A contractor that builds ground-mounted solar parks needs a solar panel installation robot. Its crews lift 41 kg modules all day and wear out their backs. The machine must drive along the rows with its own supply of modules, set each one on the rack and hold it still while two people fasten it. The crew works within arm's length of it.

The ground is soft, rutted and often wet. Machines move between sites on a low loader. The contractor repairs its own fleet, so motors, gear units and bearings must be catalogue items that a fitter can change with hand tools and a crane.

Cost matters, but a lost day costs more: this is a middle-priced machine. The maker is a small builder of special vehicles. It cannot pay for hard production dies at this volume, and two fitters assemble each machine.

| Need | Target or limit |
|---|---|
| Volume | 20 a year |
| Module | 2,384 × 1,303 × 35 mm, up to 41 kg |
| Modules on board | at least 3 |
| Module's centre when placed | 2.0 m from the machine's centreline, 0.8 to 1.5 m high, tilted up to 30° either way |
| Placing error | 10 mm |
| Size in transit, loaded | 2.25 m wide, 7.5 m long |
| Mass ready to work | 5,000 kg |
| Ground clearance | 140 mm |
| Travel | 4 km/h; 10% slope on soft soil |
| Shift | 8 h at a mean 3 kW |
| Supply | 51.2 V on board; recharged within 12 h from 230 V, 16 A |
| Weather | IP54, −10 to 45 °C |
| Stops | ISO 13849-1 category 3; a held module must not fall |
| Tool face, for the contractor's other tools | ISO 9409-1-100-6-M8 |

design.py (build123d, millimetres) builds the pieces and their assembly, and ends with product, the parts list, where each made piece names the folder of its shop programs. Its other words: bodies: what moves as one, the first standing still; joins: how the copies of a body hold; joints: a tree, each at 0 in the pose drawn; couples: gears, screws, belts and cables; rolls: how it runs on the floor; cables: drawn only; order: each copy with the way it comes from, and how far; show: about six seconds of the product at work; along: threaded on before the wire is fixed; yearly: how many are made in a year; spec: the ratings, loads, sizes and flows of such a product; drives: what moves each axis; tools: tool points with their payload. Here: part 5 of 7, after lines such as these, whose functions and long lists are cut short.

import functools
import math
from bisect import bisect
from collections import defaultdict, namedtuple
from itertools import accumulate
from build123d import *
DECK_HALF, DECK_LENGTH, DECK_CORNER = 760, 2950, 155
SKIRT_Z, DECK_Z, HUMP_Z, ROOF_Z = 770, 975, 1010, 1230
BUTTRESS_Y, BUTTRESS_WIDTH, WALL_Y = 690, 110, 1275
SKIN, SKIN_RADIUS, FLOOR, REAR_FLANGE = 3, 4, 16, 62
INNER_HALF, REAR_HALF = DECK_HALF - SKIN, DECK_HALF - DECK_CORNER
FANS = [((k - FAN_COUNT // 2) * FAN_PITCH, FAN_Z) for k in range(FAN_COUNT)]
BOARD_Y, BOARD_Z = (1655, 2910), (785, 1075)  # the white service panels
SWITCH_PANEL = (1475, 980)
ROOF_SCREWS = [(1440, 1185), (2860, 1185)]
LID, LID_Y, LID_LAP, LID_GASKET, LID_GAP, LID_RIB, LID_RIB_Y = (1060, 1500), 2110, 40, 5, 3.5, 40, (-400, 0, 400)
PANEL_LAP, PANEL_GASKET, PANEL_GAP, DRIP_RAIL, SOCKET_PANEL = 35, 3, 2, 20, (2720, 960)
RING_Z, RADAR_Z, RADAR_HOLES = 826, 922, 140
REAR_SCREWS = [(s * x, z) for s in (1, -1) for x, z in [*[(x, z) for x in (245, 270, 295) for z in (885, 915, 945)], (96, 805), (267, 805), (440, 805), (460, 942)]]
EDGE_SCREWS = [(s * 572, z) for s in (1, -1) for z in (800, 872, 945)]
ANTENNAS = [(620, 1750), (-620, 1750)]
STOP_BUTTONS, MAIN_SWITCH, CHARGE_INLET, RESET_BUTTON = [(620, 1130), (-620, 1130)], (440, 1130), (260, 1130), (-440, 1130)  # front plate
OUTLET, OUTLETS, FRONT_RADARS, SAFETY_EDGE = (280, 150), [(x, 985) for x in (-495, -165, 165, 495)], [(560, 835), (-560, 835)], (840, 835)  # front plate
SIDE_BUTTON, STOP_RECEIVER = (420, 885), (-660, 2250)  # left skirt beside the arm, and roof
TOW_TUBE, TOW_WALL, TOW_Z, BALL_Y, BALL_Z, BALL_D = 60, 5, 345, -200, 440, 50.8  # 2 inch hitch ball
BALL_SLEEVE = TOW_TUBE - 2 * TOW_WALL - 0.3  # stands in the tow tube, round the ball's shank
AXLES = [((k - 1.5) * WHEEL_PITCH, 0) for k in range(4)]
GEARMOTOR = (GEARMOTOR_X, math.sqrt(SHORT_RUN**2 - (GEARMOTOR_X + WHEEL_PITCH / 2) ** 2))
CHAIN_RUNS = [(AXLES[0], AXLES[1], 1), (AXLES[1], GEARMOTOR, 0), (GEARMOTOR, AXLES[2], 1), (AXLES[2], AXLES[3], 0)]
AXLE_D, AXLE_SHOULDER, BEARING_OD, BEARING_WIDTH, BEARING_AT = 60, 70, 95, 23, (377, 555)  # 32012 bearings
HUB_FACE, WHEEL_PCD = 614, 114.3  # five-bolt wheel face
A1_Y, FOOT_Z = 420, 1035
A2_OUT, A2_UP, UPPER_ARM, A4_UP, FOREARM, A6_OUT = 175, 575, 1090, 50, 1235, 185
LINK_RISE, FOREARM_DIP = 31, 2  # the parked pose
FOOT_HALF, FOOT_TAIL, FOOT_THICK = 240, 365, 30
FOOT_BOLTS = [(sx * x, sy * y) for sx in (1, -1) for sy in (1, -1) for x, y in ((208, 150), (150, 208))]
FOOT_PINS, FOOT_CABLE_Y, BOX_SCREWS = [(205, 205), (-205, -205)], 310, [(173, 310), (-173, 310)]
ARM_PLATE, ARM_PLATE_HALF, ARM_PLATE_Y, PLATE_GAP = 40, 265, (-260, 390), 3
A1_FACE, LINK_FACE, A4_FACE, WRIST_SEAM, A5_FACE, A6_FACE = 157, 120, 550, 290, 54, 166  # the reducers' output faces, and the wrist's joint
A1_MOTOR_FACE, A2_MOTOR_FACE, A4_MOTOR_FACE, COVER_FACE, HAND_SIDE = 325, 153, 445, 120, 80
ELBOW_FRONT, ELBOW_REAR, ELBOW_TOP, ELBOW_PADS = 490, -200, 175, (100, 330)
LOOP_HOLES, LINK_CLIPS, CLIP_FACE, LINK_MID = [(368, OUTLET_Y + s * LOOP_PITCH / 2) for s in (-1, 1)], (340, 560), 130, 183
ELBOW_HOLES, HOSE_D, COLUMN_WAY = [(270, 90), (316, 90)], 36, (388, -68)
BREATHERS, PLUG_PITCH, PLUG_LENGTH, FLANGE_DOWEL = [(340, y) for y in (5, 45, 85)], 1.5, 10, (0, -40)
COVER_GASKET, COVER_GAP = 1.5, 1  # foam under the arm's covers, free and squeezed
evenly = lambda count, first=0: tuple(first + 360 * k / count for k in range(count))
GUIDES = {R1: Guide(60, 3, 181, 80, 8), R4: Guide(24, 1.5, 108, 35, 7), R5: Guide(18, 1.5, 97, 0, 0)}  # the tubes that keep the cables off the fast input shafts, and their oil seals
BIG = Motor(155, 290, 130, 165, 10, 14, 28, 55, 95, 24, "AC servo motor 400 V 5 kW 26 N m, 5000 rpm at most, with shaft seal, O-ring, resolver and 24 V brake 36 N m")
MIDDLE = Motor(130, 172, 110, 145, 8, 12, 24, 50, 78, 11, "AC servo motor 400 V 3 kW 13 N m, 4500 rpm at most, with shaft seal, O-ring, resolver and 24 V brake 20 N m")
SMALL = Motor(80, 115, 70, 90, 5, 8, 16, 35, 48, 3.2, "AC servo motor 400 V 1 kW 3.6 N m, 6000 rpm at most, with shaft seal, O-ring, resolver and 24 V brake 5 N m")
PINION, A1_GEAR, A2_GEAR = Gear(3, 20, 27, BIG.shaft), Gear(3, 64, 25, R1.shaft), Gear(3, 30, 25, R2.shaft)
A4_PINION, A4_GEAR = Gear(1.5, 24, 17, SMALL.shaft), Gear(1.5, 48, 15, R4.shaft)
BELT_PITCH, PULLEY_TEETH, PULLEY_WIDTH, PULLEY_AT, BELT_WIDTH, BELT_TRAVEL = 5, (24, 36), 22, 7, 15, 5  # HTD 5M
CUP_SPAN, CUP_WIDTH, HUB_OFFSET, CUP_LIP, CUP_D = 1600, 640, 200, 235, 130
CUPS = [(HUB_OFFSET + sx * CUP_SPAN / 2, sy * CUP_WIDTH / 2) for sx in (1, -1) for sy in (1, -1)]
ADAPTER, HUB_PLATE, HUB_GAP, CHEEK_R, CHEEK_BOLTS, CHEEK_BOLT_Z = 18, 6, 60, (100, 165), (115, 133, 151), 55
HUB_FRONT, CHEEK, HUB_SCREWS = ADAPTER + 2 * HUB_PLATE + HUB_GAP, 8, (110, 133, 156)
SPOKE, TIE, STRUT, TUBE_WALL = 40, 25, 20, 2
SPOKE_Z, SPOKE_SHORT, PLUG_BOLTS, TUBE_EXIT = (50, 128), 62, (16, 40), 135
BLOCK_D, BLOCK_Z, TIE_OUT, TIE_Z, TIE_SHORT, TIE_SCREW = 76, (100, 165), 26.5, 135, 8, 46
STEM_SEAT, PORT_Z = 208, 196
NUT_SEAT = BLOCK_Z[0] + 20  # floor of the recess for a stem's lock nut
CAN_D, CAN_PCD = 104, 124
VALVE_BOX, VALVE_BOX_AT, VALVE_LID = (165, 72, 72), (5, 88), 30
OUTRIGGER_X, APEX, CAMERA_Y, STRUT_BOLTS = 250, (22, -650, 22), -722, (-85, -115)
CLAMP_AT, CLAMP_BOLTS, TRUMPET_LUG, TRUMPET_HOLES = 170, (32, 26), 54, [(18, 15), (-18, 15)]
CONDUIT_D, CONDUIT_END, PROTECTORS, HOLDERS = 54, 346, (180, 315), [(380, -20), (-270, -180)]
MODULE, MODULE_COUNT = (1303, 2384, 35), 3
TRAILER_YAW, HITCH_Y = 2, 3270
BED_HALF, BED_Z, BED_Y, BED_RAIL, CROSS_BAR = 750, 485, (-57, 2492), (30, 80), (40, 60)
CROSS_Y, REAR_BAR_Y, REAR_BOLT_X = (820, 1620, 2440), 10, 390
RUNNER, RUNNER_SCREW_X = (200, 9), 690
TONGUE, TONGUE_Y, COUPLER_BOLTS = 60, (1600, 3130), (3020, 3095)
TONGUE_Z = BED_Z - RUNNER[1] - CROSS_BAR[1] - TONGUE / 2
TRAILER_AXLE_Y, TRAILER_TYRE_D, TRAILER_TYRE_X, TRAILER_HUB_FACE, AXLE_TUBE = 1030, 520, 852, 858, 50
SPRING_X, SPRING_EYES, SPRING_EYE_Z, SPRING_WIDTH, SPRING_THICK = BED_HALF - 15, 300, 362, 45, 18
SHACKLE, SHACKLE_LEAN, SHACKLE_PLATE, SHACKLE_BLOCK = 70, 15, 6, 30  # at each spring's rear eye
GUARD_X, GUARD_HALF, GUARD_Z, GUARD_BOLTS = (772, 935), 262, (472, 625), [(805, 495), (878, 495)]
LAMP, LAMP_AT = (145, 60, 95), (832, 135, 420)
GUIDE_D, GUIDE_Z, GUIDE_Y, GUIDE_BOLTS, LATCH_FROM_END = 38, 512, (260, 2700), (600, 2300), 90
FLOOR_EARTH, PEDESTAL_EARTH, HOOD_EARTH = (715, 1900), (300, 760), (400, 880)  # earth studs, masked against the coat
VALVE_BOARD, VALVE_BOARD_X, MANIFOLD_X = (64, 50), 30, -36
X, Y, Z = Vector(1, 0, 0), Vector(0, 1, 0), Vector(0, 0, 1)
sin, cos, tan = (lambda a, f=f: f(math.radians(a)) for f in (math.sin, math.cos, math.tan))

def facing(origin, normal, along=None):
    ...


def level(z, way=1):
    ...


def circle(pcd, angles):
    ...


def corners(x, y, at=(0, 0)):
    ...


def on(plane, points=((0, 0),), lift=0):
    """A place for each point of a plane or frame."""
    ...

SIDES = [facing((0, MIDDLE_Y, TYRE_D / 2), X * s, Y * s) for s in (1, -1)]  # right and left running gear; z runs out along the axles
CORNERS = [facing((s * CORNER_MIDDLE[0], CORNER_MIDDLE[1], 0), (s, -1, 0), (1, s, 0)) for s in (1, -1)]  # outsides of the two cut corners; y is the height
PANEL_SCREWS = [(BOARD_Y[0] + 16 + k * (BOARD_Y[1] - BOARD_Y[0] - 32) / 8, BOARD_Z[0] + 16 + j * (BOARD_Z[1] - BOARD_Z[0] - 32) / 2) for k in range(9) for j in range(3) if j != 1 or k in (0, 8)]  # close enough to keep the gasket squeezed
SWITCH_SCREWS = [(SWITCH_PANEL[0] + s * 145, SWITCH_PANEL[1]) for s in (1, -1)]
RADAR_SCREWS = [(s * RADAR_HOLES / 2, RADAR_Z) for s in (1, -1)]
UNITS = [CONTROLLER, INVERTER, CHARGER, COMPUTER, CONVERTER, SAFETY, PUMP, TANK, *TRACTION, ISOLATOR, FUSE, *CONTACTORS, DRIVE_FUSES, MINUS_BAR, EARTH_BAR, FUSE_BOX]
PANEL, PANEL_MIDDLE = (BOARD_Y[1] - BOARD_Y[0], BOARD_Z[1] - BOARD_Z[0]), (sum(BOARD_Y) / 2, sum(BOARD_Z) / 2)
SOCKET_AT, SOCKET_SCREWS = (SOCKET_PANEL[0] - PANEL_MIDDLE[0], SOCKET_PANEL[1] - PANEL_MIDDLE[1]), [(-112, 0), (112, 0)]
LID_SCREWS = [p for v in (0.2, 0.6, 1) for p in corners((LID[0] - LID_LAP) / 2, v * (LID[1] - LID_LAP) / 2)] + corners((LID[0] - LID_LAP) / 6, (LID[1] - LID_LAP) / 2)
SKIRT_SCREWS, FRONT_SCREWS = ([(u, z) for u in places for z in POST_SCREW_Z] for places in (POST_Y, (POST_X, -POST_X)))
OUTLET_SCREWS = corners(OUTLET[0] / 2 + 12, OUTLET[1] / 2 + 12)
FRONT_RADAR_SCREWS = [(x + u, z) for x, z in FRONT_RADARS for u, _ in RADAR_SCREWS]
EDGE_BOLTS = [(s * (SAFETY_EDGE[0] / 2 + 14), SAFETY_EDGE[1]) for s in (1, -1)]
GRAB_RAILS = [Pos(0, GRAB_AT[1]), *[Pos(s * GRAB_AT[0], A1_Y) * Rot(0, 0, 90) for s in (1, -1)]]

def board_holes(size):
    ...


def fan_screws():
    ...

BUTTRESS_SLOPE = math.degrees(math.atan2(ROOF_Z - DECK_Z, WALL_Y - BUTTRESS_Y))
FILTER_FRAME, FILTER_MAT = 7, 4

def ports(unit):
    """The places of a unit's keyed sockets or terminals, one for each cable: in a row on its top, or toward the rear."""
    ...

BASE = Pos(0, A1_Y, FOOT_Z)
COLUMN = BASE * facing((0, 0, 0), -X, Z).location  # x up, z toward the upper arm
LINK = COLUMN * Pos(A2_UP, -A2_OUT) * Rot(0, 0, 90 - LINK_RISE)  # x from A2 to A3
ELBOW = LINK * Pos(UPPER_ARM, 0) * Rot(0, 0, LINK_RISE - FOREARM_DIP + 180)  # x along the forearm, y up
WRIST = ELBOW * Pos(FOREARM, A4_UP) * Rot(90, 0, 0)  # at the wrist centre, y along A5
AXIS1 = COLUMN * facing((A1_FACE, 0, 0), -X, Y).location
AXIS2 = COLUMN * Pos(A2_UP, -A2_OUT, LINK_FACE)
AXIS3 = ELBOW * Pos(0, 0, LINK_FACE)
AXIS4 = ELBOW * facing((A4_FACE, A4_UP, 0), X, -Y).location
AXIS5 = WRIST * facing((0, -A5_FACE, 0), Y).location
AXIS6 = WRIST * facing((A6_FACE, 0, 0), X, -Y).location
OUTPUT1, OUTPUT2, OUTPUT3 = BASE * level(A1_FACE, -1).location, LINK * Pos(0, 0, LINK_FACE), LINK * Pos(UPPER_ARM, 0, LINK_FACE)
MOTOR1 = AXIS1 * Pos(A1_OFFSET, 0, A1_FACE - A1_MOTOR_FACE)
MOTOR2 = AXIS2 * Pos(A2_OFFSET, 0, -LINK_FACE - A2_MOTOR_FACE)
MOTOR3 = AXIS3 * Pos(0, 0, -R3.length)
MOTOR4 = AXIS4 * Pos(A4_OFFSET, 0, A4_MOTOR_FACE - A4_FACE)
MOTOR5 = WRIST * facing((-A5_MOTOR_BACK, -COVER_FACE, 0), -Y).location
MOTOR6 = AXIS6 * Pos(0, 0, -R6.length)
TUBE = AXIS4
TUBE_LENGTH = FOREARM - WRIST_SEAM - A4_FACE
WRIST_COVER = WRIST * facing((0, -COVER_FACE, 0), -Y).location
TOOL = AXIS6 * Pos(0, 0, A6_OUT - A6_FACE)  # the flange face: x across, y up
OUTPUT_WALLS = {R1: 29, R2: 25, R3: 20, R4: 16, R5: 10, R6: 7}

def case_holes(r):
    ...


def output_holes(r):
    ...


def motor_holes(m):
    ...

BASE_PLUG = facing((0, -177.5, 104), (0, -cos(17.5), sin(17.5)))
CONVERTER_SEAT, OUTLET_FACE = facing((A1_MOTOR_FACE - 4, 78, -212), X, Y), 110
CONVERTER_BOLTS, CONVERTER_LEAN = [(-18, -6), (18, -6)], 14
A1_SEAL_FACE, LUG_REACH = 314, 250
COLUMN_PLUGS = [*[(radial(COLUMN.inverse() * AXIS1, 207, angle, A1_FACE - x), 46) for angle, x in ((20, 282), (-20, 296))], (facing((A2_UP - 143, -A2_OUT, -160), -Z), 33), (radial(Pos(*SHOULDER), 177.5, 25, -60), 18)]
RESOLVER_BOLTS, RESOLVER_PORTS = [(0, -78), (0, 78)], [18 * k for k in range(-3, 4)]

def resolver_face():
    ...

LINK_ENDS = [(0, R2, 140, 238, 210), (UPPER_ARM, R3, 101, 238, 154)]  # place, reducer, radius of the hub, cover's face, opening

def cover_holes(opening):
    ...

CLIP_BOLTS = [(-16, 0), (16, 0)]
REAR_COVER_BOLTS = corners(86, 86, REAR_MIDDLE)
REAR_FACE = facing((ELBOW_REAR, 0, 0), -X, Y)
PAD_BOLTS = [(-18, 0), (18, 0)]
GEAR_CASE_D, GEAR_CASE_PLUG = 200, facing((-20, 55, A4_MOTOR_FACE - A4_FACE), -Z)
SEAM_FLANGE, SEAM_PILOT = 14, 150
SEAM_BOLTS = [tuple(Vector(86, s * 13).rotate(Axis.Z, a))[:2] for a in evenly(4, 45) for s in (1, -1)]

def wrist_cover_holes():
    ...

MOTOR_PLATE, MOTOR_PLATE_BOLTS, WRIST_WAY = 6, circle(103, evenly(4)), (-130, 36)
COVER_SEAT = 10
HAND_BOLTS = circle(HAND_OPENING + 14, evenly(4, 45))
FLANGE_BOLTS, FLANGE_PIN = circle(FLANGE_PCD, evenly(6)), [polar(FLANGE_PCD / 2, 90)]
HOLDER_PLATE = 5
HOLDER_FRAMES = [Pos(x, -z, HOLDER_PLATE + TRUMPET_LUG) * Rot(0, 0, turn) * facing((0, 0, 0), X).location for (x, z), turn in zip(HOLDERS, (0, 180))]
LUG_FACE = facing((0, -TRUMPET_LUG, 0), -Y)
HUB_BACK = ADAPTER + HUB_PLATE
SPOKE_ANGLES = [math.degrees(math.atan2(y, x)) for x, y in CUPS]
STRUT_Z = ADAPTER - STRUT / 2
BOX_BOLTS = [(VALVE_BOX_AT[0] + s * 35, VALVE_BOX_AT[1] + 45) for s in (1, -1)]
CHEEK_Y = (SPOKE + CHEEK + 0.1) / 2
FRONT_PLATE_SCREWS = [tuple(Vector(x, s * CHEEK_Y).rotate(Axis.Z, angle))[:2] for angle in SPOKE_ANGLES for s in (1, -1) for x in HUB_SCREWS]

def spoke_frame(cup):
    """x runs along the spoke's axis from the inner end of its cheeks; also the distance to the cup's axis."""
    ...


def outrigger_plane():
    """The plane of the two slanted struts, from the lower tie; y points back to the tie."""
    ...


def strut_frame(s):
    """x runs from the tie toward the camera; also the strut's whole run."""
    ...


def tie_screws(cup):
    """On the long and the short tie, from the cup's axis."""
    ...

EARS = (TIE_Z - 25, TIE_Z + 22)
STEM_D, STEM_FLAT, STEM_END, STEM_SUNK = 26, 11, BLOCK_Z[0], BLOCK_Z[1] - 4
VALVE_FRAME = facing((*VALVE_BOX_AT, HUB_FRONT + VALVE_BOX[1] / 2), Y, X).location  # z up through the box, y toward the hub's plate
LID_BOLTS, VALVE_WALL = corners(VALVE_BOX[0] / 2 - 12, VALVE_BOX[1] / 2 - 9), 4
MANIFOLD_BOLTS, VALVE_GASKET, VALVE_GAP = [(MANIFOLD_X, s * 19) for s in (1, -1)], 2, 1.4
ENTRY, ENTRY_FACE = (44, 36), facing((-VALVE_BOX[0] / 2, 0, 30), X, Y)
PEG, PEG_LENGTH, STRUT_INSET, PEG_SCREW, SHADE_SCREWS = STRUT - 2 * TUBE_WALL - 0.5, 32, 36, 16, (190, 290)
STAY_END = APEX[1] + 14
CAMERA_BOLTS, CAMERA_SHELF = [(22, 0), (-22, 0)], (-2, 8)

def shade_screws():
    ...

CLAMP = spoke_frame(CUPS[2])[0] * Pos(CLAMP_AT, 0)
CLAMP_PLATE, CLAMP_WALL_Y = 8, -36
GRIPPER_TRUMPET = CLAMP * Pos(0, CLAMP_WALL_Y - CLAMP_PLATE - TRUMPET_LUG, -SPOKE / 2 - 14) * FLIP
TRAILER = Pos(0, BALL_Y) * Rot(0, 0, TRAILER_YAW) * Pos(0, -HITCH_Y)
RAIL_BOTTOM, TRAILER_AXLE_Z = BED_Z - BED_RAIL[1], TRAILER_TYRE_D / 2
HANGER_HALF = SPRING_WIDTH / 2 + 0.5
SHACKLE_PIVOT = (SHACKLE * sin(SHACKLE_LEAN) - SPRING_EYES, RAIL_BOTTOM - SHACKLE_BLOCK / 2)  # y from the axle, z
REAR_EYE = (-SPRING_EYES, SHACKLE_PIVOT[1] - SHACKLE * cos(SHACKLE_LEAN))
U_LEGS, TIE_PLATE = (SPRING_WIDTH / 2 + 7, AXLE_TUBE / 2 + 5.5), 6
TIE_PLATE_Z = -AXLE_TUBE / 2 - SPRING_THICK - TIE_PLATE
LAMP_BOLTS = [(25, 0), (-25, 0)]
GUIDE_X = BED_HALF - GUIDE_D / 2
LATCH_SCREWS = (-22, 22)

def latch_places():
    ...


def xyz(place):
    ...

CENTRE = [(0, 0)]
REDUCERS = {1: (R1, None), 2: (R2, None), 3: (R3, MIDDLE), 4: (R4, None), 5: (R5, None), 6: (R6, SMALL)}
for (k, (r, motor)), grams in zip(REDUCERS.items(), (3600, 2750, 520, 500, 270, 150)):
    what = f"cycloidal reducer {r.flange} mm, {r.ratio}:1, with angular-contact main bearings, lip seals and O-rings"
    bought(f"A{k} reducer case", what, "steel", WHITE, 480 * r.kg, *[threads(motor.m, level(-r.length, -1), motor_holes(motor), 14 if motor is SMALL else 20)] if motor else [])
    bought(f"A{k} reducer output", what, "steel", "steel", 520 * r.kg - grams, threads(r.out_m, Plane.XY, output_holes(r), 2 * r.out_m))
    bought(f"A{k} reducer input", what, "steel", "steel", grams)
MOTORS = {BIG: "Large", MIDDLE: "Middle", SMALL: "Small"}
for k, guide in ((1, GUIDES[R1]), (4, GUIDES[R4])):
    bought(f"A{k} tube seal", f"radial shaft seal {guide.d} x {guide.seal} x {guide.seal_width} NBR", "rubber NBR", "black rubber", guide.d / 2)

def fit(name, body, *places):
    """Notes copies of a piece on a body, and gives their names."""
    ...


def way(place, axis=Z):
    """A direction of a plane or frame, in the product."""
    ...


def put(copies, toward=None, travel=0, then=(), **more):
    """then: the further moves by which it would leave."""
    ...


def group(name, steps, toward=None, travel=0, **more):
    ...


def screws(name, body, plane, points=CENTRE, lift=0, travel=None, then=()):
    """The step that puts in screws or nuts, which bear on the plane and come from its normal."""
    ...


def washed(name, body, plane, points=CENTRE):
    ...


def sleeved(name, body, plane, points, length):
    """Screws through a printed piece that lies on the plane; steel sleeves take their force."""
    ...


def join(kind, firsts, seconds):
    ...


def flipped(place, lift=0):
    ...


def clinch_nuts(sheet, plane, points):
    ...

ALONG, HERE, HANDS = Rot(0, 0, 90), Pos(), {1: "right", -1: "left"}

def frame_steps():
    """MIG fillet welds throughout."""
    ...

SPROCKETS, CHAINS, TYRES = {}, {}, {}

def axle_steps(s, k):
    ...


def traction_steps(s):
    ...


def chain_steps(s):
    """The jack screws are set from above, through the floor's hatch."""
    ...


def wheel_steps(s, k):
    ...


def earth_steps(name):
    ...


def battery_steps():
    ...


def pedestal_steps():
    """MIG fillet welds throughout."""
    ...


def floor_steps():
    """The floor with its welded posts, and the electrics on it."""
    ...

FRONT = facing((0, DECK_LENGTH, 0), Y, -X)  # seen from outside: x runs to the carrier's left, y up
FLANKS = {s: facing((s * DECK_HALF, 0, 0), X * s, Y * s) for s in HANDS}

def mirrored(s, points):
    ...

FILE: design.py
def deck_steps():
    """The hood is one TIG weldment, with sealed seams round the roof; it is lowered over the electrics and screwed to the floors' posts."""
    top, roof = fit("Deck top", "carrier", HERE), fit("Roof", "carrier", HERE)
    wall, front = fit("Fan wall", "carrier", facing((0, WALL_Y + SKIN, 0), -Y)), fit("Front plate", "carrier", facing((0, DECK_LENGTH, 0), -Y))
    nuts = [clinch_nuts(roof, facing((s * (INNER_HALF - SKIN), 0, 0), -X * s), [(y, -s * z) for y, z in ROOF_SCREWS]) for s in HANDS]
    steps = [*group("roof", [put(roof), *nuts, clinch_nuts(roof, level(ROOF_Z - SKIN, -1), [(x, -LID_Y - y) for x, y in LID_SCREWS])]),
             *group("fan wall", [put(wall), clinch_nuts(wall, facing((0, WALL_Y, 0), -Y), [HOOD_EARTH])], -Y, 60),
             *group("front", [put(front), clinch_nuts(front, facing((0, DECK_LENGTH - SKIN, 0), -Y), FRONT_RADAR_SCREWS + EDGE_BOLTS)], Y, 60)]
    skirts = []
    for s, hand in HANDS.items():
        side, inside = fit(f"{hand.title()} side", "carrier", HERE), facing((s * INNER_HALF, 0, 0), -X * s)
        nuts = [clinch_nuts(side, inside, [(y, -s * z) for y, z in PANEL_SCREWS + SWITCH_SCREWS]), clinch_nuts(side, facing((0, 2 * SKIN, 0), Y), [(x, -z) for x, z in EDGE_SCREWS if x * s > 0]),
                clinch_nuts(side, flipped(CORNERS[s < 0], -SKIN), [(x, -z) for x, z in RADAR_SCREWS])]
        drip = fit("Drip rail", "carrier", Pos(s * DECK_HALF, PANEL_MIDDLE[0], BOARD_Z[1] + 5) * Rot(0, 0, -90 * s))
        steps += [*group(f"{hand} side", [put(side), *nuts, put(drip, X * s, 30)], X * s, 300), screws("ISO7380 M6x12", "carrier", FLANKS[s], mirrored(s, ROOF_SCREWS))]
        cheek = fit("Buttress cheek", "carrier", facing((s * (INNER_HALF - BUTTRESS_WIDTH + SKIN / 2), 0, 0), X))
        strip = fit("Buttress strip", "carrier", Pos(s * (INNER_HALF - BUTTRESS_WIDTH / 2), BUTTRESS_Y, DECK_Z) * Rot(BUTTRESS_SLOPE, 0, 0))
        skirts += [put(cheek, Z, 300), put(strip, Z, 300)]
        for a, b in ((side, roof + wall + front + top + strip + drip), (cheek, top + wall + strip)):
            join("weld", a, b)
    rails = fit("Grab rail", "carrier", *[Pos(0, 0, HUMP_Z) * rail for rail in GRAB_RAILS])
    for a, b in ((roof, wall + front), (top, wall + rails)):
        join("weld", a, b)
    rear, seal = facing((0, 0, 0), -Y), fit("Plate seal", "carrier", Pos(0, A1_Y + sum(ARM_PLATE_Y) / 2, HUMP_Z))
    join("glue", seal, top)
    return [*group("deck", [*steps, put(top, Z, 300), *skirts, put(rails, Z, 40), *fitting_steps()], Z, 450), put(seal, Z, 50),
            *[screws("ISO7380 M6x12", "carrier", FLANKS[s], mirrored(s, SKIRT_SCREWS)) for s in HANDS], screws("ISO7380 M6x12", "carrier", FRONT, FRONT_SCREWS), *[step for s in HANDS for step in corner_steps(s)],
            put(fit("Rear plate", "carrier", rear.offset(-SKIN)), -Y, 80), screws("ISO7380 M6x12", "carrier", rear, REAR_SCREWS + EDGE_SCREWS)]


def device_steps(name, places):
    return [put(fit(name, "carrier", *places), way(places[0]), 60), put(fit("Device nut", "carrier", *[flipped(place, -SKIN) for place in places]), -way(places[0]), 60)]


def corner_steps(s):
    corner = CORNERS[s < 0]
    return [put(fit("Tow ring", "carrier", *on(corner, [(0, RING_Z)])), way(corner), 40),
            put(fit("Corner radar", "carrier", *on(corner, [(0, RADAR_Z)])), way(corner), 40), screws("ISO4762 M6x20", "carrier", corner, RADAR_SCREWS, 10)]


def fitting_steps():
    """What is fitted to the hood while it is open below."""
    wall, roof = facing((0, WALL_Y, 0), -Y), level(ROOF_Z)
    steps = [*earth_steps("hood"), put(fit("Fan", "carrier", *[flipped(place, -SKIN) for place in on(wall, FANS)]), Y, 60)]
    steps += [put(fit("Filter frame", "carrier", place) + fit("Filter mat", "carrier", place), -Y, 60) for place in on(wall, FANS)]
    steps += [screws("TAPPING 4.8x22", "carrier", wall, fan_screws(), FILTER_FRAME)]
    steps += [put(fit("Outlet louvre", "carrier", place) + fit("Outlet mat", "carrier", place), Y, 60) for place in on(FRONT, OUTLETS)]
    steps += [screws("TAPPING 4.8x13", "carrier", FRONT, [(x + u, z + v) for x, z in OUTLETS for u, v in OUTLET_SCREWS], 5),
              put(fit("Corner radar", "carrier", *on(FRONT, FRONT_RADARS)), Y, 40), screws("ISO4762 M6x20", "carrier", FRONT, FRONT_RADAR_SCREWS, 10),
              put(fit("Safety edge", "carrier", *on(FRONT, [(0, SAFETY_EDGE[1])])), Y, 40), screws("ISO4762 M6x14", "carrier", FRONT, EDGE_BOLTS, 4)]
    for name, points in (("Stop button", STOP_BUTTONS), ("Reset button", [RESET_BUTTON]), ("Main switch", [MAIN_SWITCH]), ("Charge inlet", [CHARGE_INLET])):
        steps += device_steps(name, on(FRONT, mirrored(-1, points)))
    steps += [*device_steps("Stop button", on(FLANKS[-1], mirrored(-1, [SIDE_BUTTON]))), *device_steps("Stop receiver", on(roof, [STOP_RECEIVER]))]
    return [*steps, put(fit("Antenna", "carrier", *on(roof, ANTENNAS)), Z, 40), screws("ISO4032 M16", "carrier", level(ROOF_Z - SKIN, -1), [(x, -y) for x, y in ANTENNAS])]


def closing_steps():
    """The lid and the panels, once all is wired."""
    seat = Pos(0, LID_Y, ROOF_Z + LID_GAP)
    lid, ribs = fit("Lid", "carrier", seat), fit("Lid rib", "carrier", *[seat * Pos(0, y, -LID_RIB / 2) for y in LID_RIB_Y])
    join("weld", lid, ribs)
    steps = [put(fit("Lid gasket", "carrier", Pos(0, LID_Y, ROOF_Z)), Z, 20), *group("lid", [put(lid), put(ribs, -Z, 60)], Z, 100), screws("ISO7380 M6x16", "carrier", seat, LID_SCREWS, SKIN)]
    for s, panel in zip(HANDS, ("Socket door", "Service panel")):
        side, middle = FLANKS[s], mirrored(s, [PANEL_MIDDLE])
        steps += [put(fit("Panel gasket", "carrier", *on(side, middle)), X * s, 20), put(fit(panel, "carrier", *on(side, middle, PANEL_GAP)), X * s, 40), screws("ISO7380 M6x16", "carrier", side, mirrored(s, PANEL_SCREWS), PANEL_GAP + SKIN),
                  put(fit("Switch panel", "carrier", *on(side, mirrored(s, [SWITCH_PANEL]))), X * s, 40), screws("ISO7380 M6x16", "carrier", side, mirrored(s, SWITCH_SCREWS), 7)]
    return steps + cover_steps("Socket panel", "carrier", on(FLANKS[1], [SOCKET_PANEL], PANEL_GAP + SKIN)[0], "TAPPING 4.8x13", SOCKET_SCREWS, 6)


# For each axis: its reducer's frame, its motor with frame, the links that carry case and output, and the screws of case, output and motor
Joint = namedtuple("Joint", "axis motor seat case output case_screw output_screw motor_screw")
ARM = {1: Joint(AXIS1, BIG, MOTOR1, "column", "carrier", "M12x50", "M16x55", "M10x25"), 2: Joint(AXIS2, BIG, MOTOR2, "column", "upper arm", "M12x45", "M16x50", "M10x25"),
       3: Joint(AXIS3, MIDDLE, MOTOR3, "elbow", "upper arm", "M10x40", "M12x40", "M8x25"), 4: Joint(AXIS4, SMALL, MOTOR4, "elbow", "forearm", "M8x60", "M10x30", "M5x16"),
       5: Joint(AXIS5, SMALL, MOTOR5, "forearm", "hand", "M6x30", "M8x20", "M5x14"), 6: Joint(AXIS6, SMALL, MOTOR6, "hand", "gripper", "M5x25", "M8x20", "M5x20")}
SPUR_STAGES = {1: ("Pinion", PINION, A1_GEAR), 2: ("Pinion", PINION, A2_GEAR), 4: ("A4 pinion", A4_PINION, A4_GEAR)}
OUTPUTS = {1: OUTPUT1, 2: OUTPUT2, 3: OUTPUT3, 4: AXIS4, 5: AXIS5, 6: AXIS6}
MOTOR_PARTS, MESHES = {}, {}


def reducer_steps(k):
    """The reducer, with the gear or pulley on its input."""
    joint, (r, direct) = ARM[k], REDUCERS[k]
    parts = [fit(f"A{k} reducer {part}", body, OUTPUTS[k] if part == "output" else joint.axis)[0] for part, body in (("case", joint.case), ("output", joint.output), ("input", f"A{k} rotor" if direct else f"A{k} input"))]
    if direct:
        return [put(parts)]
    wheel = fit(f"A{k} gear" if k in SPUR_STAGES else "Reducer pulley", f"A{k} input", joint.axis * Pos(0, 0, -r.length - r.reach))
    MESHES.setdefault(k, {})["input"] = wheel[0]
    join("press", wheel, parts[2:])  # on a key
    # The input shaft comes loose with the reducer: it stands on the anvil while its wheel is pressed on, then slides in from the back
    steps = [put(parts[:2]), *group(f"A{k} input", [put(parts[2:]), put(wheel, -way(joint.axis), 40)], -way(joint.axis), r.length)]
    if r in GUIDES:
        tube = fit(f"A{k} guide tube", joint.output, joint.axis * Rot(0, 90, 0))
        join("glue", tube, parts[1:2])  # retaining compound, which also keeps the oil in
        steps.append(put(tube, way(joint.axis), GUIDES[r].length + 10))
    return steps


def seal_step(k, housing, back):
    """The oil seal round a guide tube, pressed in from the gear's side; back: from the output's face to the seat's floor."""
    joint = ARM[k]
    seal = fit(f"A{k} tube seal", joint.case, flipped(joint.axis, GUIDES[REDUCERS[k][0]].seal_width - back))
    join("press", seal, housing)
    return put(seal, way(joint.axis), 120)


def plug_step(body, frame, plane):
    return put(fit("Screw plug", body, frame * plane.location * Pos(0, 0, -0.8)), way(frame * plane.location), 20)


def motor_steps(k):
    """The motor, with its pinion. The sockets of A1's face away from the column, those of A3's toward the elbow's rear cover."""
    joint, size = ARM[k], MOTORS[ARM[k].motor]
    name, pinion, _ = SPUR_STAGES.get(k, (None, None, None))
    rotor = joint.seat * Rot(0, 0, 180 / pinion.teeth if pinion else 0)
    MOTOR_PARTS[k] = fit(f"{size} motor stator", joint.case, joint.seat * Rot(0, 0, 180 * (k == 1))) + fit(f"{size} motor rotor", f"A{k} rotor", rotor)
    if REDUCERS[k][1]:
        join("glue", [f"A{k} reducer input-1"], MOTOR_PARTS[k][1:])  # retaining compound on a keyed seat
    if not pinion:
        return [put(MOTOR_PARTS[k], -way(joint.seat), joint.motor.reach + 10)]
    wheel = fit(name, f"A{k} rotor", rotor * Pos(0, 0, joint.motor.reach - pinion.width))
    MESHES.setdefault(k, {})["rotor"] = wheel[0]
    join("glue", wheel, MOTOR_PARTS[k][1:])  # likewise
    return group(f"A{k} motor", [put(MOTOR_PARTS[k]), put(wheel, way(joint.seat), 40)], -way(joint.seat), joint.motor.reach + 10)


def motor_screws(k):
    joint = ARM[k]
    return screws(f"ISO4762 {joint.motor_screw}", joint.case, flipped(joint.seat, -joint.motor.flange), motor_holes(joint.motor), 0, joint.motor.length + 130)


def cartridge(k, steps, travel):
    """Slides a reducer, with what it carries, into its link and screws its case down."""
    joint, r = ARM[k], REDUCERS[k][0]
    return [*group(f"A{k} reducer", steps, way(joint.axis), travel), screws(f"ISO4762 {joint.case_screw}", joint.case, joint.axis, case_holes(r), -r.front)]


def output_screws(k):
    joint, r = ARM[k], REDUCERS[k][0]
    return screws(f"ISO4762 {joint.output_screw}", joint.output, OUTPUTS[k], output_holes(r), OUTPUT_WALLS[r])


def cover_steps(name, body, frame, screw, holes, seat=5):
    return [put(fit(name, body, frame), way(frame), 60), screws(screw, body, frame, holes, seat)]


def sealed_steps(name, body, frame, *rest):
    """A cover of the arm, on its gasket."""
    return [put(fit(name.replace("cover", "gasket"), body, frame), way(frame), 40), *cover_steps(name, body, frame * Pos(0, 0, COVER_GAP), *rest)]


def elbow_steps():
    housing, case = fit("Elbow housing", "elbow", ELBOW), fit("Gear case", "elbow", AXIS4)
    breathers = fit("Breather", "elbow", *[flipped(place) for place in on(ELBOW, BREATHERS, -134)])
    grommets = fit("Hose grommet", "elbow", *on(ELBOW, ELBOW_HOLES, 105))
    join("press", breathers + grommets, housing)
    a4 = [put(case), seal_step(4, case, A4_FACE - A4_MOTOR_FACE - 7), plug_step("elbow", AXIS4, GEAR_CASE_PLUG), *motor_steps(4), motor_screws(4), *group("A4 gearing", reducer_steps(4), way(AXIS4), 70)]
    holder = ELBOW * facing((0, ELBOW_TOP, 0), Y).location
    lugs = [holder * frame * LUG_FACE.location for frame in HOLDER_FRAMES]
    holders = [put(fit("Holder plate", "elbow", holder)), put(fit("Trumpet", "elbow", *[holder * frame for frame in HOLDER_FRAMES]), way(holder), 30),
               *[screws("ISO4762 M6x16", "elbow", lug, TRUMPET_HOLES, HOLDER_PLATE) for lug in lugs]]
    return [put(housing), put(breathers, -way(ELBOW), 20), put(grommets, way(ELBOW), 30), *cartridge(3, [*reducer_steps(3), *motor_steps(3), motor_screws(3)], 280), *cartridge(4, a4, 200),
            put(fit("Rear gasket", "elbow", ELBOW * REAR_FACE.location), -way(ELBOW, X), 40), put(fit("Rear cover", "elbow", ELBOW * Pos(-COVER_GAP, 0, 0)), -way(ELBOW, X), 60), *sleeved("ISO4762 M6x20", "elbow", ELBOW * REAR_FACE.location, REAR_COVER_BOLTS, 10),
            *group("conduit holder", holders, way(holder), 60), screws("ISO4762 M8x20", "elbow", holder, [(x + u, 0) for x in ELBOW_PADS for u, _ in PAD_BOLTS], HOLDER_PLATE)]


def wrist_steps():
    out = way(MOTOR5)
    motor = [put(fit("Motor plate", "forearm", MOTOR5)), *motor_steps(5), motor_screws(5)]
    pulley = fit("Motor pulley", "A5 rotor", MOTOR5 * Pos(0, 0, PULLEY_AT))
    MESHES[5] = {"rotor": pulley[0]}
    join("glue", pulley, MOTOR_PARTS[5][1:])  # retaining compound on a keyed seat
    belt = fit("Wrist belt", "forearm", MOTOR5 * Pos(0, 0, PULLEY_AT + PULLEY_WIDTH / 2))
    flange, dowel = fit("Tool flange", "gripper", AXIS6), fit("ISO2338 8x18", "gripper", *on(AXIS6, [FLANGE_DOWEL], -9))
    join("press", dowel, flange)
    return [put(fit("Wrist body", "forearm", WRIST)), *cartridge(5, reducer_steps(5), 200), *group("A5 motor", [*motor, put(pulley, out, 40)], out, 140),
            put(belt, in_place="wound"), screws("ISO4762 M5x16", "forearm", MOTOR5, MOTOR_PLATE_BOLTS, MOTOR_PLATE),
            *sealed_steps("Wrist cover", "forearm", WRIST_COVER, "ISO4762 M5x20", wrist_cover_holes(), COVER_SEAT),
            put(fit("Hand", "hand", WRIST), way(AXIS5), 200), output_screws(5), *cartridge(6, [*reducer_steps(6), *motor_steps(6), motor_screws(6)], 200),
            *sealed_steps("Hand cover", "hand", WRIST * facing((0, HAND_SIDE, 0), Y).location, "ISO7380 M5x14", HAND_BOLTS),
            *group("tool flange", [put(flange), put(dowel, -way(AXIS6), 20)], way(AXIS6), 30), output_screws(6)]

def arm_steps():
    bracket = COLUMN * CONVERTER_SEAT.location
    face = bracket * resolver_face().location
    column = fit("Column", "column", COLUMN)
    hoses, cables = fit("Hose grommet", "column", *on(COLUMN, LOOP_HOLES, OUTLET_FACE)), fit("Cable grommet", "column", COLUMN * Pos(*COLUMN_WAY, -163))
    join("press", hoses + cables, column)
    steps = [put(column), put(hoses, way(COLUMN), 30), put(cables, -way(COLUMN), 30), seal_step(1, column, A1_SEAL_FACE - A1_FACE), *[plug_step("column", COLUMN, plane) for plane, _ in COLUMN_PLUGS], *cartridge(1, reducer_steps(1), 160), *cartridge(2, reducer_steps(2), 240), *motor_steps(1), motor_screws(1),
             put(fit("Resolver bracket", "column", bracket), way(bracket), 30), screws("ISO4762 M6x14", "column", bracket, CONVERTER_BOLTS, 4),
             put(fit("Resolver box", "column", face), way(face), 60), screws("ISO4762 M5x10", "column", face, RESOLVER_BOLTS, 4), *motor_steps(2), motor_screws(2),
             put(fit("Base", "carrier", BASE), -Z, 60), output_screws(1), plug_step("carrier", BASE, BASE_PLUG)]
    pins = fit("ISO2338 16x50", "carrier", *on(BASE, FOOT_PINS, -25))
    join("press", pins, ["Arm plate-1"])
    box = BASE * Pos(0, FOOT_CABLE_Y, FOOT_THICK)
    steps = [put(pins, Z, 60), *group("column", steps, Z, 80),
             *[screws("ISO4762 M20x55", "carrier", BASE, pair, FOOT_THICK, then=[Vector(pair[0]) + Vector(pair[1])]) for pair in zip(FOOT_BOLTS[::2], FOOT_BOLTS[1::2])],
             put(fit("Connector box", "carrier", box), Y, 150), *sleeved("ISO4762 M8x25", "carrier", box, [(x, 0) for x, _ in BOX_SCREWS], 10),
             put(fit("Upper arm", "upper arm", LINK), way(LINK), 60), output_screws(2), *group("elbow", elbow_steps(), -way(LINK), 60), output_screws(3)]
    for name, (x, _, _, face, opening) in zip(("Shoulder cover", "Elbow cover"), LINK_ENDS):
        steps += sealed_steps(name, "upper arm", LINK * Pos(x, 0, face), "ISO7380 M6x12", cover_holes(opening))
    for clip in CLIPS:
        steps += [put(fit("Cable clip", "upper arm", clip), way(clip), 60), *sleeved("ISO4762 M6x16", "upper arm", clip, CLIP_BOLTS, 8)]
    seam = flipped(TUBE, TUBE_LENGTH - SEAM_FLANGE)
    return [*steps, put(fit("Forearm tube", "forearm", TUBE), way(TUBE), 60), output_screws(4), *group("wrist", wrist_steps(), way(TUBE), 60),
            *[screws("ISO4762 M8x30", "forearm", seam, pair, then=[way(seam, Vector(pair[0]) + Vector(pair[1])) * 0.25]) for pair in zip(SEAM_BOLTS[::2], SEAM_BOLTS[1::2])]]


CLIPS = [LINK * facing((x, -CLIP_FACE, LINK_MID), -Y).location for x in LINK_CLIPS]
STEMS = [*[TOOL * Pos(*cup) * Rot(0, 0, angle + 180) for cup, angle in zip(CUPS, SPOKE_ANGLES)], TOOL * Rot(0, 0, 180)]
PORTS = [stem * facing((STEM_FLAT, 0, PORT_Z), X, Z).location for stem in STEMS]


def stem_steps(k):
    stem = STEMS[k]
    return [put(fit("Cup stem", "gripper", stem), way(stem), 80), *washed("ISO7040 M12", "gripper", flipped(stem, NUT_SEAT)), put(fit("Push fitting", "gripper", PORTS[k]), way(PORTS[k]), 20)]


def gripper_steps():
    out, up = way(TOOL), way(TOOL, Y)
    fix = lambda name, *places: fit(name, "gripper", *places)
    back, front = fix("Hub back", TOOL * Pos(0, 0, ADAPTER)), fix("Hub front", TOOL * Pos(0, 0, HUB_BACK + HUB_GAP))
    cheeks, spokes = [], []
    for k, (cup, angle) in enumerate(zip(CUPS, SPOKE_ANGLES)):
        s, (frame, reach) = math.copysign(1, cup[0] * cup[1]), spoke_frame(cup)
        flat, frame, length, height = TOOL * Rot(0, 0, angle), TOOL * frame, "Long" if cup[0] > 0 else "Short", "upper" if cup[1] > 0 else "lower"
        cheeks += [fix(name, flat * facing((0, side * CHEEK_Y, 0), -Y).location)[0] for name, side in (("Cheek", s), ("Tapped cheek", -s))]
        across = lambda frame, y: frame * facing((0, y, 0), Y * math.copysign(1, y)).location
        bolts = [(reach - SPOKE_SHORT - x, 0) for x in PLUG_BOLTS]
        spokes += [put(fix(f"{length} spoke", frame), way(frame, X), 100), screws("ISO4762 M5x55", "gripper", across(flat, s * (CHEEK_Y + CHEEK / 2)), [(x, -s * CHEEK_BOLT_Z) for x in CHEEK_BOLTS]),
                   put(fix(f"{length} {height} corner", TOOL * Pos(*cup)), way(frame, X), 70), screws("ISO4762 M5x50", "gripper", across(frame, s * SPOKE / 2), bolts),
                   screws("ISO7040 M5", "gripper", across(frame, -s * SPOKE / 2), bolts), *stem_steps(k)]
    join("weld", cheeks, back)  # TIG, on the outer side of each cheek
    ties = [put(fix(name, TOOL * Pos(HUB_OFFSET, s * (CUP_WIDTH / 2 + TIE_OUT), TIE_Z)), up * s, 60) for name, s in (("Long tie", 1), ("Outrigger tie", -1))]
    ties += [put(fix("Short tie", TOOL * Pos(HUB_OFFSET + s * (CUP_SPAN / 2 + TIE_OUT), 0, TIE_Z) * ALONG), way(TOOL, X) * s, 60) for s in HANDS]
    ties += [screws("TAPPING 4.8x45", "gripper", TOOL, [(cup[0] + x, cup[1] + y) for cup in CUPS for x, y in tie_screws(cup)], EARS[1])]

    camera, stay, shade = TOOL * Pos(0, CAMERA_Y), TOOL * Pos(0, 0, STRUT_Z) * Rot(0, 0, -90), TOOL * outrigger_plane()[0].offset(STRUT / 2).location
    clamps = [(s * OUTRIGGER_X, -CUP_WIDTH / 2 - TIE_OUT) for s in HANDS]
    outrigger = [put(fix("Apex block", camera)), put(fix("Camera", camera * Pos(0, 0, CAMERA_SHELF[1])), -up, 60), screws("ISO4762 M5x16", "gripper", flipped(camera, CAMERA_SHELF[0]), CAMERA_BOLTS),
                 put(fix("Camera stay", stay), up, 50), screws("TAPPING 4.8x16", "gripper", flipped(stay, -STRUT / 2), [(-STAY_END - PEG_SCREW, 0)])]
    for (s, hand), at in zip(HANDS.items(), clamps):
        frame, run = strut_frame(s)
        outrigger += [put(fix("Slant strut", TOOL * frame), -way(TOOL * frame, X), 50), put(fix(f"{hand.title()} tie clamp", TOOL * Pos(*at)), -way(TOOL * frame, X), 50),
                      screws("TAPPING 4.8x16", "gripper", flipped(TOOL * frame, -STRUT / 2), [(STRUT_INSET + PEG_SCREW, 0), (run - STRUT_INSET - PEG_SCREW, 0)])]
    outrigger += cover_steps("Shade", "gripper", shade, "TAPPING 4.8x13", shade_screws(), 3)

    box = TOOL * VALVE_FRAME
    case, entry = fix("Valve box", box), fix("Cable entry", box * ENTRY_FACE.location)
    join("press", entry, case)
    valves = [put(case), put(entry, -way(box, X), 20), put(fix("Valve manifold", box * Pos(MANIFOLD_X, 0, 14)), up, 80), screws("TAPPING 4.8x16", "gripper", box, MANIFOLD_BOLTS, 18),
              *cover_steps("Valve board", "gripper", box * Pos(VALVE_BOARD_X, 0, 14), "TAPPING 2.9x9.5", board_holes(VALVE_BOARD), 1.6),
              put(fix("Valve gasket", box * Pos(0, 0, VALVE_BOX[2])), up, 20), *cover_steps("Valve lid", "gripper", box * Pos(0, 0, VALVE_BOX[2] + VALVE_GAP), "TAPPING 4.8x19", LID_BOLTS, 6)]
    clamp, trumpet = TOOL * CLAMP, TOOL * GRIPPER_TRUMPET
    holder = fix("End trumpet", trumpet) + fix("Conduit end", trumpet) + fix("Protector", *[trumpet * Pos(0, 0, z) for z in PROTECTORS])
    bracket = [put(fix("Conduit bracket", clamp)), put(holder, -way(clamp, Y), 30), *sleeved("ISO4762 M6x20", "gripper", trumpet * LUG_FACE.location, TRUMPET_HOLES, CLAMP_PLATE)]
    steps = [*group("hub", [put(back), put(cheeks, out, 40), put(front, out, 40), screws("ISO7380 M4x16", "gripper", TOOL, FRONT_PLATE_SCREWS, HUB_FRONT)]), *spokes, *ties,
             *group("outrigger", outrigger, -up, 80), screws("TAPPING 4.8x45", "gripper", TOOL, clamps, EARS[1]), screws("ISO4762 M5x10", "gripper", flipped(stay, STRUT / 2 - TUBE_WALL), [(-y, 0) for y in STRUT_BOLTS], travel=40),
             *group("valve box", valves, out, 60), screws("TAPPING 4.8x16", "gripper", flipped(TOOL, HUB_BACK + HUB_GAP), [(x, -y) for x, y in BOX_BOLTS]),
             *group("conduit bracket", bracket, -way(clamp), 40), put(fix("Clamp plate", clamp * Pos(0, 0, SPOKE / 2)), way(clamp), 40),
             *washed("ISO4762 M6x60", "gripper", flipped(clamp, -SPOKE / 2 - CLAMP_PLATE), corners(*CLAMP_BOLTS))]
    pin = fix("ISO2338 8x30", *on(TOOL, FLANGE_PIN, -8))
    join("press", pin, ["Tool flange-1"])
    return [put(pin, out, 20), put(fix("Adapter", TOOL), out, 40), *group("gripper", steps, out, 60), screws("ISO4762 M8x35", "gripper", TOOL, FLANGE_BOLTS, HUB_BACK),
            *group("centre can", [put(fix("Centre can", TOOL)), *stem_steps(4)], out, 60), screws("ISO4762 M5x12", "gripper", TOOL, circle(CAN_PCD, evenly(3, 30)), HUB_FRONT + 6),
            put(fix("Suction cup", *STEMS[:4]) + fix("Centre cup", STEMS[4]), out, 30)]


def trailer_steps():
    """The bed is MIG-welded."""
    fix = lambda name, *places: fit(name, "trailer", *[TRAILER * (p.location if isinstance(p, Plane) else p) for p in places])
    bolt = lambda name, plane, points=CENTRE, lift=0: screws(name, "trailer", TRAILER * plane.location, points, lift)
    right, ahead, rail_z = way(TRAILER, X), way(TRAILER, Y), BED_Z - BED_RAIL[1] / 2
    bars = fix("Cross bar", *[Pos(0, y, BED_Z - RUNNER[1] - CROSS_BAR[1] / 2) for y in CROSS_Y]) + fix("Rear bar", Pos(0, REAR_BAR_Y, BED_Z - CROSS_BAR[1] / 2))
    tongue, welded, fittings, axle = fix("Tongue", Pos(0, 0, TONGUE_Z) * ALONG), [], [], [put(fix("Trailer axle", Pos(0, TRAILER_AXLE_Y, TRAILER_AXLE_Z)))]
    join("weld", tongue, bars[1:3])
    wheels, eyes = [], []
    for s, hand in HANDS.items():
        out, side = right * s, lambda x, z=0: facing((s * x, 0, z), X * s)
        rail = fix("Bed rail", Pos(s * SPRING_X, 0, rail_z) * ALONG)
        caps = fix("Rail cap", facing((s * SPRING_X, BED_Y[0], rail_z), -Y), facing((s * SPRING_X, BED_Y[1], rail_z), Y, -X))
        eye_y, guard_y = [TRAILER_AXLE_Y + SPRING_EYES], [TRAILER_AXLE_Y + e * (GUARD_HALF + 2.5) for e in HANDS]
        pins = [(TRAILER_AXLE_Y + y, z) for y, z in (SHACKLE_PIVOT, REAR_EYE)]
        hangers = fix("Spring hanger", Pos(s * SPRING_X, eye_y[0], SPRING_EYE_Z)) + fix("Shackle block", Pos(s * SPRING_X, *pins[0]))
        lamp = Pos(s * LAMP_AT[0], *LAMP_AT[1:])
        brackets = fix("Guard bracket", *[facing((0, y, 0), -Y * s, X * s) for y in guard_y]) + fix("Lamp bracket", lamp) + fix("Guide bracket", *[facing((s * (BED_HALF + 2.5), y, GUIDE_Z), X) for y in GUIDE_BOLTS])
        join("weld", rail, bars + caps + hangers + brackets)
        welded += [put(rail, out, 60), put(caps[:1], -ahead, 30), put(caps[1:], ahead, 30), put(hangers, -Z, 40), put(brackets, out, 40)]

        seat, wheel = Pos(s * SPRING_X, TRAILER_AXLE_Y, TRAILER_AXLE_Z), f"{hand} trailer wheel"
        spindle = TRAILER * facing((0, TRAILER_AXLE_Y, TRAILER_AXLE_Z), X * s, Y * s).location
        axle[0]["put"] += fit("Trailer hub", wheel, spindle)
        axle += [put(fix("Leaf spring", seat), -Z, 160), put(fix("U-bolt", *[seat * Pos(e * U_LEGS[0], 0) for e in HANDS]), Z, 110), put(fix("Tie plate", seat * Pos(0, 0, TIE_PLATE_Z)), -Z, 40),
                 bolt("ISO7040 M10", Plane(flipped(seat, TIE_PLATE_Z)), corners(*U_LEGS))]
        eyes += [bolt("ISO4017 M12x70", side(SPRING_X + HANGER_HALF + 4, SPRING_EYE_Z), [(y, 0) for y in eye_y]),
                 bolt("ISO7040 M12", Plane(flipped(side(SPRING_X - HANGER_HALF - 4, SPRING_EYE_Z))), [(y, 0) for y in eye_y])]
        eyes += [put(fix("Shackle", facing((s * SPRING_X + e * HANGER_HALF, *pins[1]), X * e, (0, sin(SHACKLE_LEAN), cos(SHACKLE_LEAN)))), right * e, 30) for e in HANDS]
        cheeks = [side(SPRING_X + e * (HANGER_HALF + SHACKLE_PLATE)) for e in HANDS]
        eyes += [bolt("ISO4017 M12x80", cheeks[0], [(y, s * z) for y, z in pins]), bolt("ISO7040 M12", Plane(flipped(cheeks[1])), [(y, -s * z) for y, z in pins])]
        TYRES[wheel] = fit("Trailer tyre", wheel, spindle * Pos(0, 0, TRAILER_TYRE_X))
        wheels += [put(TYRES[wheel] + fit("Trailer rim", wheel, spindle * Pos(0, 0, TRAILER_TYRE_X)), out, 200), screws("ISO4017 M12x16", wheel, spindle, circle(WHEEL_PCD, evenly(5, 90)), TRAILER_HUB_FACE + 4)]

        fittings += [put(fix("Mudguard", Pos(s * GUARD_X[0], TRAILER_AXLE_Y, 0) * Rot(0, 0, 90 - 90 * s)), Z, 200)]
        for e in HANDS:
            end, holes = facing((0, TRAILER_AXLE_Y + e * GUARD_HALF, 0), Y * e, -X * e), [(-e * s * x, z) for x, z in GUARD_BOLTS]
            fittings += [bolt("ISO4017 M10x20", end, holes, 5), bolt("ISO4032 M10", Plane(flipped(end, -4)), [(x, -z) for x, z in holes])]
        bar, guide = fix("Guide bar", Pos(s * GUIDE_X, 0, GUIDE_Z) * ALONG * Rot(90 - 90 * s, 0, 0)), side(BED_HALF, GUIDE_Z)
        plugs = fix("Bar plug", *[facing((s * GUIDE_X, y, GUIDE_Z), Y * e) for y, e in zip(GUIDE_Y, (-1, 1))])
        join("press", plugs, bar)
        fittings += [put(fix("Tail lamp", lamp), -ahead, 100), bolt("ISO4762 M6x12", Plane(lamp * facing((0, 3, 0), Y).location), LAMP_BOLTS),
                     put(bar, Z, 80), bolt("ISO4017 M10x55", guide, [(y, 0) for y in GUIDE_BOLTS], 5), bolt("ISO7040 M10", Plane(flipped(guide, -GUIDE_D)), [(y, 0) for y in GUIDE_BOLTS]),
                     put(plugs[:1], -ahead, 30), put(plugs[1:], ahead, 30), put(fix("Toggle latch", *[guide.location * Pos(y, 0) * Rot(0, 0, turn) for y, turn in zip(latch_places(), (0, 180))]), out, 40),
                     bolt("TAPPING 4.8x13", guide, [(y + u, 0) for y in latch_places() for u in LATCH_SCREWS], 3),
                     put(fix("Runner", Pos(s * RUNNER_SCREW_X, 0, BED_Z - RUNNER[1] / 2) * ALONG * Rot(90 + 90 * s, 0, 0)), path=[xyz(-out * 60), [0, 0, 100]]), bolt("ISO7380 M5x14", level(BED_Z), [(s * RUNNER_SCREW_X, y) for y in CROSS_Y])]
    rear, stops = facing((0, REAR_BAR_Y - CROSS_BAR[0] / 2, BED_Z - CROSS_BAR[1] / 2), -Y), [(s * REAR_BOLT_X, 0) for s in HANDS]
    cheek, holes = facing((TONGUE / 2 + 4.3, 0, TONGUE_Z), X), [(y, 0) for y in COUPLER_BOLTS]
    steps = [put(bars), *welded, put(tongue, -Z, 80), *group("trailer axle", axle, -Z, 200), *eyes, *fittings, *wheels,
             put(fix("Sleeve M12x37", *on(rear, stops, -CROSS_BAR[0])), ahead, 45), bolt("ISO4017 M12x55", rear, stops), bolt("ISO7040 M12", Plane(flipped(rear, -CROSS_BAR[0])), stops)]
    steps = [put(fit(f"Sleeve M20x{BALL_SLEEVE}", "carrier", Pos(0, BALL_Y, TOW_Z - TOW_TUBE / 2 + TOW_WALL)), -Y, 70),
             put(fit("Hitch ball", "carrier", Pos(0, BALL_Y, BALL_Z)) + fix("Coupler", Pos(0, HITCH_Y, BALL_Z)), Z, 110), screws("ISO7040 M20", "carrier", level(TOW_Z - TOW_TUBE / 2, -1), [(0, -BALL_Y)]),
             *group("trailer", steps, -ahead, 200), bolt("ISO4017 M12x90", cheek, holes), bolt("ISO7040 M12", Plane(flipped(cheek, -TONGUE - 8.6)), holes)]
    below = ["Runner-1", "Runner-2"]
    for k in range(MODULE_COUNT):
        frame, seal, glass = (fix(f"Module {part}", Pos(0, 0, BED_Z + k * MODULE[2])) for part in ("frame", "seal", "glass"))
        steps += [put(frame + seal + glass, Z, 120)]
        join("rests", frame, below)
        below = frame
    return steps


STATIONS = [(s, k) for s in HANDS for k in range(len(AXLES))]
ORDER = [*frame_steps(), *[step for s, k in STATIONS for step in axle_steps(s, k)], *traction_steps(1), *traction_steps(-1), *chain_steps(1), *chain_steps(-1),
         *[step for s, k in STATIONS for step in wheel_steps(s, k)], *battery_steps(), *pedestal_steps(), *floor_steps(), *deck_steps(), *closing_steps(), *arm_steps(), *gripper_steps(), *trailer_steps()]


# ================================================================ Joints and drives
JOINTS, COUPLES, DRIVES = [], [], []


def hinge(name, parent, child, frame, axis=None, **more):
    JOINTS.append({"name": name, "type": "hinge", "on": parent, "moves": child, "at": xyz(frame), "axis": [round(v, 6) for v in axis or way(frame)], **more})


A2_PARKED, A3_PARKED = LINK_RISE - 180, 180 - LINK_RISE + FOREARM_DIP
# parent, child, axis, range from the parked pose, degrees a second, rated and peak N m
AXES = {1: ("carrier", "column", Z, (-185, 185), 175, 3000, 6000), 2: ("column", "upper arm", X, (-175 - A2_PARKED, 60 - A2_PARKED), 155, 4180, 8400),
        3: ("upper arm", "elbow", X, (-120 - A3_PARKED, 165 - A3_PARKED), 160, 1770, 3900), 4: ("elbow", "forearm", way(AXIS4), (-180, 180), 240, 290, 700),
        5: ("forearm", "hand", X, (-125, 125), 240, 290, 700), 6: ("hand", "gripper", way(AXIS6), (-350, 350), 340, 210, 500)}
for k, (parent, child, axis, span, speed, rated, peak) in AXES.items():
    joint, (r, direct) = ARM[k], REDUCERS[k]
    first = f"A{k} rotor" if direct else f"A{k} input"
    hinge(f"A{k}", parent, child, joint.axis, axis, range=[round(a, 1) for a in span])
    hinge(first, joint.case, first, joint.axis, axis)
    COUPLES.append({"follows": first, "drive": f"A{k}", "ratio": r.ratio * (1 if joint.output == child else -1), "between": [f"A{k} reducer input-1", f"A{k} reducer output-1"], "unit": True})
    if not direct:
        hinge(f"A{k} rotor", joint.case, f"A{k} rotor", joint.seat, axis)
        stage = {"ratio": -SPUR_STAGES[k][2].teeth / SPUR_STAGES[k][1].teeth} if k in SPUR_STAGES else {"belt": "Wrist belt-1"}
        COUPLES.append({"follows": f"A{k} rotor", "drive": first, "between": [MESHES[k]["rotor"], MESHES[k]["input"]], **stage})
    DRIVES.append({"joint": f"A{k}", "by": MOTOR_PARTS[k], "rated": rated, "peak": peak, "speed": speed, "brake": True})

for s, hand in HANDS.items():
    shafts = {GEARMOTOR: f"{hand} drive", **{axle: f"{hand} wheel {k + 1}" for k, axle in enumerate(AXLES)}}
    for at, name in shafts.items():
        hinge(name, "carrier", name, on(SIDES[s < 0], [at], BEARING_AT[0])[0], X)
    for k, (a, b, _) in enumerate(CHAIN_RUNS):
        led, leading = (a, b) if k == 0 else (b, a)
        COUPLES.append({"follows": shafts[led], "drive": shafts[leading], "between": SPROCKETS[s, led] + SPROCKETS[s, leading], "belt": CHAINS[s, a, b][0]})
    DRIVES.append({"joint": f"{hand} wheel 2", "by": [f"Traction motor-{1 + (s < 0)}", f"Traction shaft-{1 + (s < 0)}"], "rated": 1500, "peak": 4200, "speed": 253, "brake": True})
JOINTS.append({"name": "hitch", "type": "ball", "on": "carrier", "moves": "trailer", "at": [0, BALL_Y, BALL_Z], "axis": [0, 0, 1], "range": {"tilt": [-10, 10], "lean": [-10, 10], "turn": [-60, 60]}, "holds_by": "load", "slack": True})
for s, hand in HANDS.items():
    hinge(f"{hand} trailer wheel", "trailer", f"{hand} trailer wheel", TRAILER * Pos(s * TRAILER_HUB_FACE, TRAILER_AXLE_Y, TRAILER_AXLE_Z), way(TRAILER, X))


def reaching(swing, out, high, pitch, spin, roll=0):
    """The arm's pose with its wrist centre so far out from A1 and so high, and the tool pointing so many degrees below level."""
    x, z, forearm = out - A2_OUT, high - FOOT_Z - A2_UP, math.hypot(FOREARM, A4_UP)
    bend = math.degrees(math.acos((x * x + z * z - UPPER_ARM**2 - forearm**2) / (2 * UPPER_ARM * forearm)))
    a2 = -math.degrees(math.atan2(z, x) + math.atan2(forearm * sin(bend), UPPER_ARM + forearm * cos(bend)))
    a3 = bend + math.degrees(math.atan2(A4_UP, FOREARM))
    return {name: round(value, 1) for name, value in zip(("A1", "A2", "A3", "A4", "A5", "A6"), (swing, a2 - A2_PARKED, a3 - A3_PARKED, roll, pitch - a2 - a3, spin))}


PICK_Z = BED_Z + MODULE_COUNT * MODULE[2] + CUP_LIP + A6_OUT
ABOVE, PICK = reaching(1.7, 2250, PICK_Z + 650, 90, 90), reaching(1.7, 2400, PICK_Z + 5, 90, 90)
SWUNG, PLACE = reaching(-100, 1750, 2250, 62, 90, 12), reaching(-100, 2150, 1900, 62, 90)
SHOW = [{"move": {"roll": 650}, "seconds": 1}, {"move": ABOVE, "seconds": 1.3}, {"move": PICK, "seconds": 0.7}, {"move": ABOVE, "seconds": 0.7}, {"move": SWUNG, "seconds": 1.3}, {"move": PLACE, "seconds": 0.7},
        {"move": dict.fromkeys(PICK, 0), "seconds": 1.5}]


# ================================================================ Cables and tubes
CABLES = []
RUBBER, ORANGE, TURQUOISE, GREEN = "black rubber", "#e06a10 plastic", "#12a5a5 plastic", "#7fae1b plastic"


def via(body, frame, *points):
    frame = frame.location if isinstance(frame, Plane) else frame
    return [(body, (frame * Pos(*point)).position) for point in points]


def cable(d, finish, *legs):
    run = [stop for leg in legs for stop in leg]
    ways = [(b[1] - a[1]).normalized() for a, b in zip(run, run[1:])]
    CABLES.append({"d": d, "finish": finish, "through": [[body, xyz(at), xyz((a + b).normalized())] for (body, at), a, b in zip(run, ways[:1] + ways, ways + ways[-1:])]})


def inside(*points):
    return via("carrier", HERE, *points)


TRUNK_Z = 1090  # above the small units
FREE_PORTS = {unit: iter(ports(unit)) for unit in UNITS if unit.ports}
